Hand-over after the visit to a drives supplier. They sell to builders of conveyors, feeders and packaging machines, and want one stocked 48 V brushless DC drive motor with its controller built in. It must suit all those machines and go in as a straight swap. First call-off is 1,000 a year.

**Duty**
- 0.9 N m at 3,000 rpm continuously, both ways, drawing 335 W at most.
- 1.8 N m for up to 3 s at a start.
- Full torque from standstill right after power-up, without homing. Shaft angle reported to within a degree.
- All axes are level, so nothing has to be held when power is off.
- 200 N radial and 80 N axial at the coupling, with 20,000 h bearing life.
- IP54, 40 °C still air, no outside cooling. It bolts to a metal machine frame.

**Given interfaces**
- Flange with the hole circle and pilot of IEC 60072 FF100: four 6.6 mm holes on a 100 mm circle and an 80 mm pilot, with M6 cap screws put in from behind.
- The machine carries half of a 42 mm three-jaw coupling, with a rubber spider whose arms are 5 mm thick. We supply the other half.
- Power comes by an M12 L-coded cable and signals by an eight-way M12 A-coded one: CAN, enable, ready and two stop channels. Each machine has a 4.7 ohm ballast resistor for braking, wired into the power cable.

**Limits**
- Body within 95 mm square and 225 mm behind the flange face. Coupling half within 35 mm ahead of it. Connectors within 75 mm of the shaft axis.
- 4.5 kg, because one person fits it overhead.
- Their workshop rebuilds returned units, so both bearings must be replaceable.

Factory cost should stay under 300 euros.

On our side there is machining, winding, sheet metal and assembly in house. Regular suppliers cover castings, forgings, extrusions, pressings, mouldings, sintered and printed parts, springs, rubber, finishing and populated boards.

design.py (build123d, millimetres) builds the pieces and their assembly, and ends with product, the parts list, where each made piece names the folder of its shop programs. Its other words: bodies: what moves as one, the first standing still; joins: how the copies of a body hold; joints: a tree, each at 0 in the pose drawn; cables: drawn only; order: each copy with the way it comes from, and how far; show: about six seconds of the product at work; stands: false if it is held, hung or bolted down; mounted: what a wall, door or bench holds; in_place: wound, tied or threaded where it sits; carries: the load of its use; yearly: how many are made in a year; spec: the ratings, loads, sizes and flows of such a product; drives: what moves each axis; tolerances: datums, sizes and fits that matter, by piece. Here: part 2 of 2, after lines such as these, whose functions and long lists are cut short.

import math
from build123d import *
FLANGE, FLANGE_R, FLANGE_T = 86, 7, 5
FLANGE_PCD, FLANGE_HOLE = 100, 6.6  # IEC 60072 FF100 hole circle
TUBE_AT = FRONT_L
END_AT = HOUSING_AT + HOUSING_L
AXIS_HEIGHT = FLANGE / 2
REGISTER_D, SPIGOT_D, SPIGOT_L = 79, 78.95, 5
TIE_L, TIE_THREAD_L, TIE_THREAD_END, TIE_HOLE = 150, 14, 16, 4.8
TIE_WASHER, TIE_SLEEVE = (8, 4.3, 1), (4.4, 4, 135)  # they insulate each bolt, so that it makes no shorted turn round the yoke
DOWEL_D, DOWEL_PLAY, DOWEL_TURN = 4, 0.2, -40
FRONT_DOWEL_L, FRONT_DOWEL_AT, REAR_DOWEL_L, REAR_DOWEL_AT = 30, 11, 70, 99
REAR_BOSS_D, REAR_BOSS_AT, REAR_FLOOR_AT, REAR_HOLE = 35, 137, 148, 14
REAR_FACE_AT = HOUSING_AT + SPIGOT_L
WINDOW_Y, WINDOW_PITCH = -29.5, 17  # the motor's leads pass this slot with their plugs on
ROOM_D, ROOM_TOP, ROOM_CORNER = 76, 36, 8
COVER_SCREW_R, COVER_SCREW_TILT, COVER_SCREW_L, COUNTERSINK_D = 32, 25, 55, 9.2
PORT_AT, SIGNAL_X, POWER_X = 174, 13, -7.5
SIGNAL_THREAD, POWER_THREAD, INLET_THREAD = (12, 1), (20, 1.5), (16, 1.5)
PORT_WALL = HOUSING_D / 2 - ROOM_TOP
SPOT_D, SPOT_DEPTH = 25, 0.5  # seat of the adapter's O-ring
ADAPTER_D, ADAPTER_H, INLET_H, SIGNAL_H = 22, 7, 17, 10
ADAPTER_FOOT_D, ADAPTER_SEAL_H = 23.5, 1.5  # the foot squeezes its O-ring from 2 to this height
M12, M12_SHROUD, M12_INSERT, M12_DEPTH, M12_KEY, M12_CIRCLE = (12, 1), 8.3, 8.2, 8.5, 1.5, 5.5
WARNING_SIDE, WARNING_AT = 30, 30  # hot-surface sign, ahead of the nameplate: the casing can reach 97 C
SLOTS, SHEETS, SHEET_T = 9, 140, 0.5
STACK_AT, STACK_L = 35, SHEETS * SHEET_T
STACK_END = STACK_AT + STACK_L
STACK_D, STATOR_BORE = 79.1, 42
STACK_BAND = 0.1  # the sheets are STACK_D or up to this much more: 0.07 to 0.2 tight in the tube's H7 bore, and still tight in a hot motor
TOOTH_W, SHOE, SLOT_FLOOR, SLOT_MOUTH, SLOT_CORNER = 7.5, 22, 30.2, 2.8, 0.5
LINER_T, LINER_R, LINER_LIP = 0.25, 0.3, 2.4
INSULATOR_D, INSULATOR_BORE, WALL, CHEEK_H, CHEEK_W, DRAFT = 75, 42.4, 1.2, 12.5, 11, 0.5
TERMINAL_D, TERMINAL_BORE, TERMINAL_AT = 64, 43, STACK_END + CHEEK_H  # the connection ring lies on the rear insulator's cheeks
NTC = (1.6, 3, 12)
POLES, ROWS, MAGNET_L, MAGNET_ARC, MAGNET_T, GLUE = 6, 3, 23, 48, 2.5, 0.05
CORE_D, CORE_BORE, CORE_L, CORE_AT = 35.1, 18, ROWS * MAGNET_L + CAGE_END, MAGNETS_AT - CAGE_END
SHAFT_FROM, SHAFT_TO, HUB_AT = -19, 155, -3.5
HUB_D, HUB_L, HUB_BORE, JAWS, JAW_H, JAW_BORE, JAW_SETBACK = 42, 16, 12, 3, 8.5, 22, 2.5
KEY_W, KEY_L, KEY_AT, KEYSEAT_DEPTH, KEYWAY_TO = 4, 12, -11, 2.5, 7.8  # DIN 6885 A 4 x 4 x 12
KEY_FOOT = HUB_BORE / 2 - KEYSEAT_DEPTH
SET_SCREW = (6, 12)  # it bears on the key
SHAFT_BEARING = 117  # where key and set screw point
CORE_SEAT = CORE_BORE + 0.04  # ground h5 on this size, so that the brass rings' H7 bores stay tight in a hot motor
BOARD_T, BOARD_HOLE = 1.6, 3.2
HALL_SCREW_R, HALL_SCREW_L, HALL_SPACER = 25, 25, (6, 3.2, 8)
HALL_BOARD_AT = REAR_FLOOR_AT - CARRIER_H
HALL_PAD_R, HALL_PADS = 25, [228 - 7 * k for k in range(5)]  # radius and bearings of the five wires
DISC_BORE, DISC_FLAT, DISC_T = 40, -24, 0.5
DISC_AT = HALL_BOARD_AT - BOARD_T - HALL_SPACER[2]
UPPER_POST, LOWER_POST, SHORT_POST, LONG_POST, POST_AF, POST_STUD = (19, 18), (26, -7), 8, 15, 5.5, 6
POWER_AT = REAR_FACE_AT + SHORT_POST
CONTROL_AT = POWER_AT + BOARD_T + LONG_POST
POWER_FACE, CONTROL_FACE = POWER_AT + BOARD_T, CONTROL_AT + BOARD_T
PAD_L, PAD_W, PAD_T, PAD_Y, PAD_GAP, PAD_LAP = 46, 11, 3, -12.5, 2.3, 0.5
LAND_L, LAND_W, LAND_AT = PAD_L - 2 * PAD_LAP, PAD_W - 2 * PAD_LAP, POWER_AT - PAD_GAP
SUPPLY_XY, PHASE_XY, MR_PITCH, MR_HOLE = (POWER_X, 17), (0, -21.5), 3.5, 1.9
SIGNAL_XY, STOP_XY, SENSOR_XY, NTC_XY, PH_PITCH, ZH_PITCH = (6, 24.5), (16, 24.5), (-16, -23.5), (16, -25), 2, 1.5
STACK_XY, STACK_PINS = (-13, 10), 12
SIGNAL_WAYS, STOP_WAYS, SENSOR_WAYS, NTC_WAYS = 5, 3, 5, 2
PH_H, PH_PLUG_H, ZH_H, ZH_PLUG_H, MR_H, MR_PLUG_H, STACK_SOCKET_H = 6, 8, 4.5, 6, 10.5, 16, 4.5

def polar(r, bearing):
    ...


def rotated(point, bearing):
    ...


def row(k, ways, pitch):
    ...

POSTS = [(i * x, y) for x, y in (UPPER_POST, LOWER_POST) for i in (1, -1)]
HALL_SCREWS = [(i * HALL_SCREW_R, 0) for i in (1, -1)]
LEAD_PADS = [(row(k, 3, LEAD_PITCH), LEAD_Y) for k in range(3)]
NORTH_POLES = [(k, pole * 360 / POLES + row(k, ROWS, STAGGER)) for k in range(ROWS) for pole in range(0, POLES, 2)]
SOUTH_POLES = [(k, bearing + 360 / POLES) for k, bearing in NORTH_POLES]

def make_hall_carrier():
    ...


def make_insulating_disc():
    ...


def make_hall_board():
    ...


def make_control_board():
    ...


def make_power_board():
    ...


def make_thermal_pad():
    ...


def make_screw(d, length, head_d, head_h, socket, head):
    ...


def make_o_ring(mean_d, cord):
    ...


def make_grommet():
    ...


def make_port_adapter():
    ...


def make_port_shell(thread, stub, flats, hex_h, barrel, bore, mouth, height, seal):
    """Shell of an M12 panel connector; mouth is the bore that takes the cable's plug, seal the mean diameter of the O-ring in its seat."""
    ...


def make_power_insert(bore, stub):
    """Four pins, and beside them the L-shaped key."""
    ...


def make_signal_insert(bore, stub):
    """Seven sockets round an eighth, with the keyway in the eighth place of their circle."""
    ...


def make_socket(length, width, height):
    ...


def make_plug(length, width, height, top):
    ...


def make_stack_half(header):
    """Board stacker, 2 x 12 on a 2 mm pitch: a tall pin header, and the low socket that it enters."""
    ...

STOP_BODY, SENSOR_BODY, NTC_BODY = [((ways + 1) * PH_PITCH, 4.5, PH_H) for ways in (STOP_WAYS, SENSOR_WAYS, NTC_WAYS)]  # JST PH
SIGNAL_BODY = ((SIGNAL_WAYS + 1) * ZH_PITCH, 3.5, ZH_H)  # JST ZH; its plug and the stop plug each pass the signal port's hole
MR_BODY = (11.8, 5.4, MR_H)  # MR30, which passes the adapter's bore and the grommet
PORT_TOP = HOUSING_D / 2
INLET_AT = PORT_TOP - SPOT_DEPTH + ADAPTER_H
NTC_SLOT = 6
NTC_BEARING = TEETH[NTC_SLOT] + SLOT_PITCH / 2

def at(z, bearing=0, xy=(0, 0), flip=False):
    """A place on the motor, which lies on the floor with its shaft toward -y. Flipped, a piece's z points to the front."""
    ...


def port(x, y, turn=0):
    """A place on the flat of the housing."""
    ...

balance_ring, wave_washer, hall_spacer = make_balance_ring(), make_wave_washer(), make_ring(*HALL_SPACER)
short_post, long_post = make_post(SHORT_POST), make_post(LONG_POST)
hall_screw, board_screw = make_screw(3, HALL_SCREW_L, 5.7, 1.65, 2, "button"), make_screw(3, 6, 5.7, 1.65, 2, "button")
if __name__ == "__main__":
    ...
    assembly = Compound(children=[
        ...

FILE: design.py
        at(KEY_AT, SHAFT_BEARING, polar(KEY_FOOT + KEY_W + SET_SCREW[1], SHAFT_BEARING)) * Rot(0, 90, 0) * make_screw(*SET_SCREW, 0, 0, 3, "set"),  # Set screw-1
        at(REAR_FLOOR_AT, 0, (0, WINDOW_Y)) * make_grommet(),  # Grommet-1
        at(REAR_FLOOR_AT, 180, flip=True) * make_hall_carrier(),  # Hall carrier-1
        at(HALL_BOARD_AT, 180, flip=True) * make_hall_board(),  # Hall board-1
        *[at(DISC_AT, 0, xy) * hall_spacer for xy in HALL_SCREWS],  # Disc spacer
        at(DISC_AT, 180, flip=True) * make_insulating_disc(),  # Insulating disc-1
        *[at(DISC_AT - DISC_T, 0, xy, flip=True) * hall_screw for xy in HALL_SCREWS],  # Hall screw
        *[at(REAR_FACE_AT, 15, xy) * short_post for xy in POSTS],  # Short post
        at(LAND_AT, 0, (0, PAD_Y)) * make_thermal_pad(),  # Thermal pad-1
        at(POWER_AT) * make_power_board(),  # Power board-1
        *[at(POWER_FACE, 15, xy) * long_post for xy in POSTS],  # Long post
        at(CONTROL_AT) * make_control_board(),  # Control board-1
        *[at(CONTROL_FACE, 0, xy) * board_screw for xy in POSTS],  # Board screw
        at(CONTROL_AT, 90, STACK_XY, flip=True) * make_stack_half(True),  # Stack header-1
        at(POWER_FACE, 90, STACK_XY) * make_stack_half(False),  # Stack socket-1
        at(CONTROL_FACE, 0, SIGNAL_XY) * make_socket(*SIGNAL_BODY),  # Signal socket-1
        at(CONTROL_FACE, 0, SIGNAL_XY) * make_plug(*SIGNAL_BODY, ZH_PLUG_H),  # Signal plug-1
        at(CONTROL_FACE, 0, STOP_XY) * make_socket(*STOP_BODY),  # Stop socket-1
        at(CONTROL_FACE, 0, STOP_XY) * make_plug(*STOP_BODY, PH_PLUG_H),  # Stop plug-1
        at(CONTROL_FACE, 90, SENSOR_XY) * make_socket(*SENSOR_BODY),  # Sensor socket-1
        at(CONTROL_FACE, 90, SENSOR_XY) * make_plug(*SENSOR_BODY, PH_PLUG_H),  # Sensor plug-1
        at(CONTROL_FACE, 90, NTC_XY) * make_socket(*NTC_BODY),  # Thermistor socket-1
        at(CONTROL_FACE, 90, NTC_XY) * make_plug(*NTC_BODY, PH_PLUG_H),  # Thermistor plug-1
        at(POWER_FACE, 0, SUPPLY_XY) * make_socket(*MR_BODY),  # Supply socket-1
        at(POWER_FACE, 0, SUPPLY_XY) * make_plug(*MR_BODY, MR_PLUG_H),  # Supply plug-1
        at(POWER_FACE, 0, PHASE_XY) * make_socket(*MR_BODY),  # Phase socket-1
        at(POWER_FACE, 0, PHASE_XY) * make_plug(*MR_BODY, MR_PLUG_H),  # Phase plug-1
        port(POWER_X, PORT_TOP - SPOT_DEPTH) * make_port_adapter(),  # Port adapter-1
        port(POWER_X, PORT_TOP - SPOT_DEPTH + ADAPTER_SEAL_H / 2) * make_o_ring(21.8, 2),  # Adapter seal-1
        port(POWER_X, INLET_AT, 20) * make_port_shell(INLET_THREAD[0], 7, 19, 5, M12[0], 10, M12_SHROUD, INLET_H, 17),  # Power port-1
        port(POWER_X, INLET_AT) * make_power_insert(10, 7),  # Power insert-1
        port(POWER_X, INLET_AT + 0.4) * make_o_ring(17, 1),  # Power seal-1
        port(SIGNAL_X, PORT_TOP, 30) * make_port_shell(SIGNAL_THREAD[0], PORT_WALL, 15, 6, 14, 9, M12[0], SIGNAL_H, 13),  # Signal port-1
        port(SIGNAL_X, PORT_TOP) * make_signal_insert(9, PORT_WALL),  # Signal insert-1
        port(SIGNAL_X, PORT_TOP + 0.4) * make_o_ring(13, 1),  # Signal seal-1
    ])


# ================================================================ wiring
FRONT, REAR, DOWNWARD = (0, 0, -1), (0, 0, 1), (0, -1, 0)
THICK, THIN = 2.4, 1  # silicone leads of 1.5 mm2, and wires of 0.14 mm2
THICK_BEND, THIN_BEND = 3 * THICK, 3.5 * THIN
PH_TOP, ZH_TOP, MR_TOP = CONTROL_FACE + PH_PLUG_H, CONTROL_FACE + ZH_PLUG_H, POWER_FACE + MR_PLUG_H
COLOURS = ["red", "black", "yellow", "green", "blue", "white", "grey", "brown"]


def wire(d, colour, *stops):
    """A cable through stops (xy, z, heading), given on the motor."""
    return {"d": d, "finish": f"{colour} plastic", "through": [["stator", [-x, z, y + AXIS_HEIGHT], [-dx, dz, dy]] for (x, y), z, (dx, dy, dz) in stops]}


def shifted(xy, by):
    return xy[0] + by[0], xy[1] + by[1]


def arch(pin, top, across):
    """A lead's end: it rises so far beside its plug, and turns over into it."""
    side = Vector(*across)
    return [(shifted(pin, across), top, REAR), (shifted(pin, tuple(side / 2)), top + side.length / 2, tuple(-side.normalized())), (pin, top, FRONT)]


def phase_lead(k):
    x = row(k, 3, MR_PITCH)
    return wire(THICK, ("yellow", "red", "black")[k], (LEAD_PADS[k], TERMINAL_AT + BOARD_T, REAR), ((x, WINDOW_Y), HALL_BOARD_AT, REAR), ((x, WINDOW_Y), POWER_FACE, REAR),
                *arch(shifted(PHASE_XY, (x, 0)), MR_TOP, (0, -2 * THICK_BEND)))


def sensor_wire(k):
    way = shifted((-WINDOW_PITCH / 2, WINDOW_Y), (row(k, SENSOR_WAYS, 0.9), row(k, SENSOR_WAYS, 0.8)))
    pad, top = polar(HALL_PAD_R, HALL_PADS[k]), HALL_BOARD_AT - BOARD_T
    pin = shifted(SENSOR_XY, (0, row(k, SENSOR_WAYS, PH_PITCH)))
    rise, *turn = arch(pin, PH_TOP, (2 * THIN_BEND, 0))
    return wire(THIN, COLOURS[k], (pad, top, FRONT), (((pad[0] + way[0]) / 2, (pad[1] + way[1]) / 2), top - 4 - 0.7 * k, (way[0] - pad[0], way[1] - pad[1], 0)), (way, top, REAR),
                (way, POWER_FACE, REAR), (rise[0], CONTROL_AT, REAR), rise, *turn)


def thermistor_wire(k):
    """From the slot, round the rim of the connection ring, to the window."""
    leg, rim = (rotated((r, row(k, NTC_WAYS, 1.2)), NTC_BEARING) for r in (SLOT_FLOOR - LINER_T - NTC[0] / 2, TERMINAL_D / 2 + 1.5))
    way = (WINDOW_PITCH / 2, WINDOW_Y + row(k, NTC_WAYS, 1.2))
    rise, *turn = arch(shifted(NTC_XY, (0, row(k, NTC_WAYS, PH_PITCH))), PH_TOP, (-2 * THIN_BEND, 0))
    return wire(THIN, "white", (leg, STACK_END, REAR), (leg, STACK_END + 2 * WALL, REAR), (rim, TERMINAL_AT - 1, REAR), (rim, TERMINAL_AT + 3, REAR), (way, HALL_BOARD_AT, REAR),
                (way, POWER_FACE, REAR), (rise[0], CONTROL_AT, REAR), rise, *turn)


def signal_wire(k):
    """From the port, over the control board's edge, to the signal plug (0 to 4) or the stop plug."""
    stop = k - SIGNAL_WAYS
    pin, top = (shifted(SIGNAL_XY, (row(k, SIGNAL_WAYS, ZH_PITCH), 0)), ZH_TOP) if stop < 0 else (shifted(STOP_XY, (row(stop, STOP_WAYS, PH_PITCH), 0)), PH_TOP)
    x = SIGNAL_X + row(k, SIGNAL_WAYS + STOP_WAYS, THIN)
    rise, *turn = arch(pin, top, (0, 2 * THIN_BEND))
    return wire(THIN, COLOURS[k], ((x, ROOM_TOP), PORT_AT, DOWNWARD), ((x, rise[0][1]), PORT_AT + ROOM_TOP - rise[0][1], REAR), rise, *turn)


def supply_wire(k):
    """Ballast, 0 V and plus: from the port, in one S, to the plug right under it."""
    pin = shifted(SUPPLY_XY, (row(k, 3, MR_PITCH), 0))
    return wire(THICK, ("blue", "black", "red")[k], ((POWER_X + row(k, 3, M12_CIRCLE / 2), INLET_AT - 7), PORT_AT, DOWNWARD),
                ((POWER_X + row(k, 3, M12_CIRCLE / 2), pin[1] + 3 * THICK_BEND), PORT_AT, DOWNWARD), *arch(pin, MR_TOP, (0, 2 * THICK_BEND)))


def copies(name, count):
    return [f"{name}-{k + 1}" for k in range(count)]


def put(names, way, travel):
    return {"put": [names] if isinstance(names, str) else names, "from": way, "travel": travel}


def outward(bearing):
    x, y = polar(1, bearing)
    return [-x, 0, y]


def made(folder, material, finish, **more):
    return {"folder": folder, "material": material, "finish": finish, **more}


def bought(name, material, finish, **more):
    return {"bought": name, "material": material, "finish": finish, **more}


def thread(male, size, start, end):
    return {"male": male, "d": size[0], "pitch": size[1], "from": [0, 0, start], "to": [0, 0, end]}


def post(length):
    return bought(f"hexagon spacer M3 x {length}, male and female", "brass", "brass", threads=[thread(True, (3, 0.5), 0, -POST_STUD), thread(False, (3, 0.5), length, length - POST_STUD)])


AHEAD, BEHIND, ABOVE = [0, -1, 0], [0, 1, 0], [0, 0, 1]
ALLOY = "aluminium 6061-T6"
POWER_PORT, SIGNAL_PORT = "M12 L-coded panel connector, 4 pins 16 A 63 V, M16 x 1.5", "M12 A-coded panel socket, 8 ways 2 A, M12 x 1"
ARC_MAGNET = f"NdFeB arc magnet N38SH, epoxy coated, {MAGNET_ARC} degrees x {MAGNET_T} x {MAGNET_L}, magnetised radially"
LAMINATIONS, LINERS, COILS = copies("Lamination", SHEETS), copies("Slot liner", SLOTS), copies("Coil", SLOTS)
MAGNETS = copies("Magnet", len(NORTH_POLES)) + copies("South magnet", len(SOUTH_POLES))
PLUGS = {"Signal": "Control board-1", "Stop": "Control board-1", "Sensor": "Control board-1", "Thermistor": "Control board-1", "Supply": "Power board-1", "Phase": "Power board-1"}
CONTROL_PLUGS, POWER_PLUGS = ([name for name in PLUGS if PLUGS[name] == board] for board in ("Control board-1", "Power board-1"))

product = {
    "name": "48 V brushless drive motor, frame 84, with integrated drive and jaw hub",
    "yearly": 1000,
    "pieces": {
        "Front shield": made("front_shield", ALLOY, "aluminium"),
        "Tube": made("tube", ALLOY, "#66305f paint"),
        "Rear shield": made("rear_shield", ALLOY, "aluminium"),
        "Rear housing": made("rear_housing", ALLOY, "#26272f paint"),
        "Lid": made("lid", ALLOY, "#26272f paint"),
        "Nameplate": made("nameplate", "PET", "#d9dce4 plastic"),
        "Lamination": made("lamination", "electrical steel M400-50A", "steel"),
        "Slot liner": made("slot_liner", "PET", "white plastic"),
        "End insulator": made("end_insulator", "PA6-GF30", "#e4dcc3 plastic"),
        "Coil": made("coil", "copper", "copper"),
        "Connection ring": made("connection_ring", "FR4", "green"),
        "Shaft": made("shaft", "steel C45", "steel"),
        "Rotor core": made("rotor_core", "free-cutting steel 11SMnPb30", "steel"),
        "Magnet cage": made("magnet_cage", "PA12", "white plastic"),
        "Balance ring": made("balance_ring", "brass C360", "brass"),
        "Rotor sleeve": made("rotor_sleeve", "stainless steel 304", "stainless steel"),
        "Collar": made("collar", ALLOY, "aluminium"),
        "Magnet holder": made("magnet_holder", "brass C360", "brass"),
        "Jaw hub": made("jaw_hub", "free-cutting steel 11SMnPb30", "blackened steel"),
        "Hall carrier": made("hall_carrier", "PA6-GF30", "white plastic"),
        "Insulating disc": made("insulating_disc", "PET", "white plastic"),
        "Thermal pad": made("thermal_pad", "rubber", "#7fa3c7 rubber"),
        "Hall board": made("hall_board", "FR4", "green"),
        "Control board": made("control_board", "FR4", "green"),
        "Power board": made("power_board", "FR4", "green"),
        "Magnet": bought(f"{ARC_MAGNET}, north pole outward", "NdFeB", "black paint", grams=6.8),
        "South magnet": bought(f"{ARC_MAGNET}, south pole outward", "NdFeB", "grey paint", grams=6.8),
        "Hall magnet": bought("bonded ferrite ring magnet 38 x 15 x 6, flatted bore, 6 poles on its rim, a north pole over the flat", "ferrite", "grey plastic", grams=20),
        "Encoder magnet": bought("NdFeB disc magnet N35SH, 6 x 2.5, magnetised across its diameter", "NdFeB", "nickel", grams=0.5),
        "Thermistor": bought("NTC thermistor 10k, epoxy coated", "epoxy", "black plastic", grams=0.2),
        "Front bearing inner": {"bought": "BEARING 6202"},
        "Front bearing outer": {"bought": "BEARING 6202"},
        "Rear bearing inner": {"bought": "BEARING 6001"},
        "Rear bearing outer": {"bought": "BEARING 6001"},
        "Bore circlip": bought("circlip DIN 472 35 x 1.5", "spring steel", "blackened steel", flexible=True),
        "Shaft circlip": bought("circlip DIN 471 15 x 1", "spring steel", "blackened steel", flexible=True),
        "Wave washer": bought("wave spring washer 27 x 21 x 0.3, free height 2, for 28 mm bearing bores", "spring steel", "blackened steel", flexible=True),
        "Key": bought("parallel key DIN 6885 A 4 x 4 x 12", "steel C45", "steel"),
        "Set screw": {"bought": "ISO4026 M6x12", "finish": "zinc steel"},
        "Tie rod": bought(f"motor through-bolt M4 x {TIE_L}, class 8.8, hexagon socket head", "steel", "zinc steel", threads=[thread(True, (4, 0.7), -TIE_L, TIE_THREAD_L - TIE_L)]),
        "Tie washer": bought("insulating washer 8 x 4.3 x 1, glass-epoxy G11", "FR4", "#c9c48a plastic"),
        "Tie sleeve": bought(f"heat-shrink sleeve, polyester, class F, 0.2 wall, {TIE_SLEEVE[2]} long", "PET", "black plastic"),
        "Front dowel": {"bought": f"ISO2338 {DOWEL_D}x{FRONT_DOWEL_L}", "finish": "stainless steel"},
        "Rear dowel": {"bought": f"ISO2338 {DOWEL_D}x{REAR_DOWEL_L}", "finish": "stainless steel"},
        "Housing screw": {"bought": f"ISO10642 M4x{COVER_SCREW_L}", "finish": "stainless steel"},
        "Hall screw": {"bought": f"ISO7380 M3x{HALL_SCREW_L}"},
        "Board screw": {"bought": "ISO7380 M3x6"},
        "Short post": post(SHORT_POST),
        "Long post": post(LONG_POST),
        "Disc spacer": bought("nylon spacer 6 x 3.2 x 8", "PA6", "white plastic"),
        "Body seal": bought("ORING 76x1.5", "rubber NBR", "black rubber"),
        "Adapter seal": bought("ORING 20x2", "rubber FKM", "#5c8a5c rubber"),
        "Power seal": bought("ORING 16x1", "rubber NBR", "black rubber"),
        "Signal seal": bought("ORING 12x1", "rubber NBR", "black rubber"),
        "Grommet": bought("oval rubber grommet, bore 24 x 7, for a 26 x 9 slot", "rubber NBR", "black rubber"),
        "Warning label": bought(f"hot-surface warning label ISO 7010 W017, polyester, triangle with {WARNING_SIDE} mm sides", "PET", "yellow plastic"),
        "Port adapter": bought("thread reducer M20 x 1.5 to M16 x 1.5", "brass", "nickel", threads=[
            thread(True, POWER_THREAD, 0, SPOT_DEPTH - PORT_WALL), thread(False, INLET_THREAD, ADAPTER_H, SPOT_DEPTH - PORT_WALL)]),
        "Power port": bought(POWER_PORT, "brass", "nickel", threads=[thread(True, INLET_THREAD, 0, -7), thread(True, M12, INLET_H, INLET_H - M12_DEPTH)]),
        "Power insert": bought(POWER_PORT, "PA6", "black plastic"),
        "Signal port": bought(SIGNAL_PORT, "brass", "nickel", threads=[thread(True, SIGNAL_THREAD, 0, -PORT_WALL), thread(False, M12, SIGNAL_H, SIGNAL_H - M12_DEPTH)]),
        "Signal insert": bought(SIGNAL_PORT, "PA6", "black plastic"),
        "Stack header": bought("board stacking pin header 2 x 12, 2 mm pitch", "PA6", "black plastic", grams=1.5),
        "Stack socket": bought("pin socket 2 x 12, 2 mm pitch", "PA6", "black plastic"),
        "Signal socket": bought("JST B5B-ZR socket", "PA6", "white plastic"),
        "Signal plug": bought("JST ZHR-5 plug", "PA6", "white plastic"),
        "Stop socket": bought("JST B3B-PH-K socket", "PA6", "white plastic"),
        "Stop plug": bought("JST PHR-3 plug", "PA6", "white plastic"),
        "Sensor socket": bought("JST B5B-PH-K socket", "PA6", "white plastic"),
        "Sensor plug": bought("JST PHR-5 plug", "PA6", "white plastic"),
        "Thermistor socket": bought("JST B2B-PH-K socket", "PA6", "white plastic"),
        "Thermistor plug": bought("JST PHR-2 plug", "PA6", "white plastic"),
        "Supply socket": bought("MR30PB-M socket, 15 A, 30 A peak", "PA6", "yellow plastic", grams=1.5),
        "Supply plug": bought("MR30-FB plug, 15 A, 30 A peak", "PA6", "yellow plastic", grams=1.5),
        "Phase socket": bought("MR30PB-FB socket, 15 A, 30 A peak", "PA6", "yellow plastic", grams=1.5),
        "Phase plug": bought("MR30-M plug, 15 A, 30 A peak", "PA6", "yellow plastic", grams=1.5),
    },
    "tolerances": {
        "Lamination": {"features": [{"at": [0, STACK_D / 2, SHEET_T / 2], "size": [0, STACK_BAND]}]},
        "Tube": {"features": [{"at": [0, REGISTER_D / 2, STACK_AT + STACK_L / 2 - TUBE_AT], "size": "H7"}]},
        "Shaft": {"features": [{"at": [0, CORE_SEAT / 2, CORE_AT + CORE_L / 2], "size": "h5"}]},
    },
    "bodies": {
        "stator": ["Front shield-1"],
        "rotor": ["Shaft-1", "Rotor core-1", "Magnet cage-1", *copies("Balance ring", 2), *MAGNETS, "Rotor sleeve-1", "Hall magnet-1", "Magnet holder-1", "Encoder magnet-1",
                  "Front bearing inner-1", "Rear bearing inner-1", "Shaft circlip-1", "Collar-1", "Key-1", "Jaw hub-1", "Set screw-1"],
    },
    "joins": [
        *[[a, b, "glue"] for a, b in zip(LAMINATIONS, LAMINATIONS[1:])],  # their bonding varnish, baked as one stack
        *[[sheet, "Tube-1", "press"] for sheet in LAMINATIONS],  # the tube is shrunk on at 180 C
        *[[coil, insulator, "linked"] for coil in COILS for insulator in copies("End insulator", 2)],  # wound over them, then varnished
        *[[coil, "Connection ring-1", "solder"] for coil in COILS],
        ["Thermistor-1", LINERS[NTC_SLOT], "glue"],  # the winding's varnish holds it between liner and coils
        ["Nameplate-1", "Tube-1", "glue"],
        ["Warning label-1", "Tube-1", "glue"],
        *[[f"{end} dowel-1", f"{end} shield-1", "press"] for end in ("Front", "Rear")],
        *[[f"Tie sleeve-{k}", f"Tie rod-{k}", "press"] for k in (1, 2)],  # shrunk on with hot air
        *[[copy, "Shaft-1", "press"] for copy in ("Rotor core-1", "Balance ring-1", "Balance ring-2")],  # shrunk on at 180 C, the core over a chilled shaft
        *[[f"{end} bearing inner-1", "Shaft-1", "press"] for end in ("Front", "Rear")],
        *[[magnet, "Rotor core-1", "glue"] for magnet in MAGNETS],
        *[["Rotor sleeve-1", ring, "glue"] for ring in copies("Balance ring", 2)],
        *[[copy, "Shaft-1", "glue"] for copy in ("Hall magnet-1", "Magnet holder-1", "Collar-1")],  # the last two with a low-strength compound, for service
        ["Encoder magnet-1", "Magnet holder-1", "glue"],
        ["Shaft circlip-1", "Shaft-1", "snap"],  # both circlips are sprung into their grooves with pliers
        ["Bore circlip-1", "Front shield-1", "snap"],
        ["Thermal pad-1", "Rear shield-1", "glue"],
        *[[screw, "Lid-1", "glue"] for screw in copies("Housing screw", 4)],  # sealant under the heads; the threads hold them
        *[[f"{name} insert-1", f"{name} port-1", "press"] for name in ("Power", "Signal")],  # each port comes as one sealed unit
        *[[f"{name} socket-1", board, "solder"] for name, board in PLUGS.items()],
        *[[f"{name} plug-1", f"{name} socket-1", "press"] for name in PLUGS],  # held by their contacts' friction, and pulled off by hand
        ["Stack header-1", "Control board-1", "solder"],
        ["Stack socket-1", "Power board-1", "solder"],
    ],
    "joints": [{"name": "shaft", "type": "hinge", "on": "stator", "moves": "rotor", "at": [0, 0, AXIS_HEIGHT], "axis": AHEAD}],
    # Three coils of 17 turns in series in each side of a delta give 0.103 N m per A and 12.4 V per 1,000 rpm: 8.7 A rated and 17.5 A peak, with 40 of the 48 V at 3,000 rpm.
    "drives": [{"joint": "shaft", "by": ["Coil-1", "Magnet-1"], "rated": 0.9, "peak": 1.8, "speed": 3000 * 6, "brake": False}],
    # Rails
    #   48 V from an earthed low-voltage supply, 7 A (14 A peak): power port (pin 1 plus, 3 minus), 1.5 mm2 leads, supply plug, 15 A fuse, bus capacitors, bridge.
    #     All parts on the bus are rated 100 V, above the 87 V at which the surge diode clamps.
    #   12 V, 0.5 A: converter on the power board, through the stack connector to the control board.
    #   Gate supply, 10 V, 10 mA: from 12 V through the optocoupler of stop channel 1, back through the stack connector's far end to the three gate drivers.
    #   5 V, 0.25 A: step-down converter on the control board, for the Hall latches, the CAN transceiver and the 3.3 V regulator.
    #   3.3 V, 0.15 A: controller, PWM buffer and angle chip.
    # Loads and inputs
    #   Motor: six 100 V MOSFETs with three shunts, phase plug, three 1.5 mm2 leads, connection ring, coils.
    #   Braking: from 54 V a seventh MOSFET switches the machine's 4.7 ohm ballast resistor, between pins 1 and 4 of the power port: 11.5 A, 620 W for 565 W at peak torque.
    #   Hall latches (5 wires): sensor plug, timer inputs. They commutate from power-up, and the controller takes the angle chip's offset from their first edge.
    #   Angle chip: on the front of the power board, facing the encoder magnet; its absolute angle is read through the stack connector.
    #   Thermistor (2 wires): its own plug, analogue input.
    #   Signal port (8 wires): CAN high, low and reference (set point, position, speed, state), enable, ready, two stop channels, and the common of these four.
    #     The 24 V lines go through optocouplers and the CAN reference through 4k7, so that no motor current can return by this port.
    #     A TVS array at the signal socket takes discharges off CAN high and low; it stays shut up to 54 V, so it is no return either.
    #   The machine's stop button opens both stop channels: 1 takes the gate supply away, 2 shuts the PWM buffer. The controller reads both back;
    #     after a stop it waits for a new edge of enable, and while the two disagree it keeps ready open. There is no brake and no fan.
    "cables": [
        *[phase_lead(k) for k in range(3)],
        *[sensor_wire(k) for k in range(SENSOR_WAYS)],
        *[thermistor_wire(k) for k in range(NTC_WAYS)],
        *[signal_wire(k) for k in range(SIGNAL_WAYS + STOP_WAYS)],
        *[supply_wire(k) for k in range(3)],
    ],
    # Every thread takes medium-strength thread locker, which also seals the tie rods' holes.
    # Torques: tie rods 2 N m, housing screws 1.2, set screw 4, posts and board screws 0.5, Hall screws 0.3.
    "order": [
        {"group": "wound stack", "steps": [
            {"put": LAMINATIONS[:1]},
            *[put(sheet, BEHIND, 5) for sheet in LAMINATIONS[1:]],
            put(LINERS, BEHIND, 80),
            put("End insulator-1", AHEAD, 10),
            put("End insulator-2", BEHIND, 10),
            {"put": COILS, "in_place": "wound"},
            put("Thermistor-1", BEHIND, 30),
            put("Connection ring-1", BEHIND, 10)]},  # soldered, with its leads and plug; then the winding is surge-tested, varnished and baked
        {"group": "stator", "steps": [{"put": ["Tube-1"]}, put("@wound stack", BEHIND, 115)]},
        {"group": "rotor", "steps": [
            {"put": ["Shaft-1"]},
            put("Balance ring-1", BEHIND, 130),
            put("Rotor core-1", BEHIND, 125),
            put("Magnet cage-1", BEHIND, 125),
            *[put(magnet, outward(SHAFT_BEARING + bearing), 15) for magnet, (_, bearing) in zip(MAGNETS, NORTH_POLES + SOUTH_POLES)],
            put("Balance ring-2", BEHIND, 55),
            put("Rotor sleeve-1", BEHIND, 130),
            put("Hall magnet-1", BEHIND, 30),
            put(["Rear bearing inner-1", "Rear bearing outer-1"], BEHIND, 25)]},
        {"group": "rear end", "steps": [
            {"put": ["Rear shield-1"]},
            put("Rear dowel-1", AHEAD, 50),  # pressed through from the cup's side until it stands 13 out of the rear face
            put("Body seal-2", AHEAD, 10),
            put("Body seal-3", BEHIND, 10),
            put("Grommet-1", BEHIND, 15),
            put("Hall carrier-1", AHEAD, 30),
            put("Hall board-1", AHEAD, 25),
            put(copies("Disc spacer", 2), AHEAD, 20),
            put("Insulating disc-1", AHEAD, 15),
            put(copies("Hall screw", 2), AHEAD, 35),
            put("Wave washer-2", AHEAD, 30),
            put("Wave washer-1", AHEAD, 30)]},
        *[{"group": f"bolt {k}", "steps": [{"put": [f"Tie rod-{k}"]}, put(f"Tie washer-{k}", AHEAD, 155), put(f"Tie sleeve-{k}", AHEAD, 155)]} for k in (1, 2)],
        {"group": "controller", "steps": [{"put": ["Control board-1"]}, put("Stack header-1", AHEAD, 10), put([f"{name} socket-1" for name in CONTROL_PLUGS], BEHIND, 10)]},
        {"group": "bridge", "steps": [{"put": ["Power board-1"]}, put([f"{name} socket-1" for name in ("Stack", *POWER_PLUGS)], BEHIND, 10)]},
        {"group": "lid", "steps": [{"put": ["Lid-1"]}, put("Body seal-4", AHEAD, 10)]},
        {"group": "power port", "steps": [{"put": ["Power port-1", "Power insert-1"]}, put("Power seal-1", [0, 0, -1], 12)]},
        {"group": "signal port", "steps": [{"put": ["Signal port-1", "Signal insert-1"]}, put("Signal seal-1", [0, 0, -1], 12)]},
        {"group": "housing", "steps": [
            {"put": ["Rear housing-1"]},
            put("@signal port", ABOVE, 15),  # first, while a socket spanner has room
            put("Adapter seal-1", ABOVE, 10),
            put("Port adapter-1", ABOVE, 15),
            put("@power port", ABOVE, 15)]},
        {"put": ["Front shield-1"]},
        put("Body seal-1", BEHIND, 10),
        put("Front dowel-1", BEHIND, 25),
        put(["Front bearing inner-1", "Front bearing outer-1"], BEHIND, 35),
        put("Bore circlip-1", BEHIND, 25),
        put("@rotor", BEHIND, 60),
        put("Shaft circlip-1", AHEAD, 30),
        put("Collar-1", AHEAD, 30),
        # In a guided press: the shaft is held in its two centre holes, and the tube in a nest on the slide, which takes the magnets' side pull of 200 N.
        put("@stator", BEHIND, 140),
        put("@rear end", BEHIND, 60),  # the phase and thermistor plugs pass the grommet
        *[put(f"@bolt {k}", BEHIND, 160) for k in (1, 2)],
        put("Magnet holder-1", BEHIND, 20),
        put("Encoder magnet-1", BEHIND, 10),
        put(copies("Short post", 4), BEHIND, 15),
        put("Thermal pad-1", BEHIND, 15),
        put("@bridge", BEHIND, 15),
        put(copies("Long post", 4), BEHIND, 20),
        put("@housing", BEHIND, 55),  # open at the rear: every plug goes straight in, in view, and no lead has a loop to stow
        put([f"{name} plug-1" for name in POWER_PLUGS], BEHIND, 40),
        put("@controller", BEHIND, 40),
        put(copies("Board screw", 4), BEHIND, 30),
        put([f"{name} plug-1" for name in CONTROL_PLUGS], BEHIND, 25),
        put("@lid", BEHIND, 10),
        put(copies("Housing screw", 4), BEHIND, 60),
        put("Key-1", outward(SHAFT_BEARING), 10),
        put("Jaw hub-1", AHEAD, 25),
        put("Set screw-1", outward(SHAFT_BEARING), 20),
        put("Nameplate-1", ABOVE, 15),
        put("Warning label-1", ABOVE, 15),
    ],
    "show": [
        {"move": {"shaft": 360}, "seconds": 1.5},
        {"move": {"shaft": 1440}, "seconds": 2.5, "steady": True},
        {"move": {"shaft": 0}, "seconds": 2.5},
    ],
    "carries": [{"on": ["Jaw hub-1"], "newtons": 200}],
    "stands": False,
    "mounted": ["Front shield-1"],
    "spec": {
        "grams": 3750,
        "size": [FLANGE, END_AT - HUB_AT + HUB_L + JAW_H, None],
        "volts": 48, "watts": 335, "ip": 54,
        "mates": [["Front shield-1", f"PCD {FLANGE_PCD}"], ["Power port-1", "M12x1"], ["Signal port-1", "M12x1"]],
        "loads": [{"joint": "shaft", "newton_metres": 1.8}, {"on": "Jaw hub-1", "newtons": 80, "way": BEHIND}],
    },
}
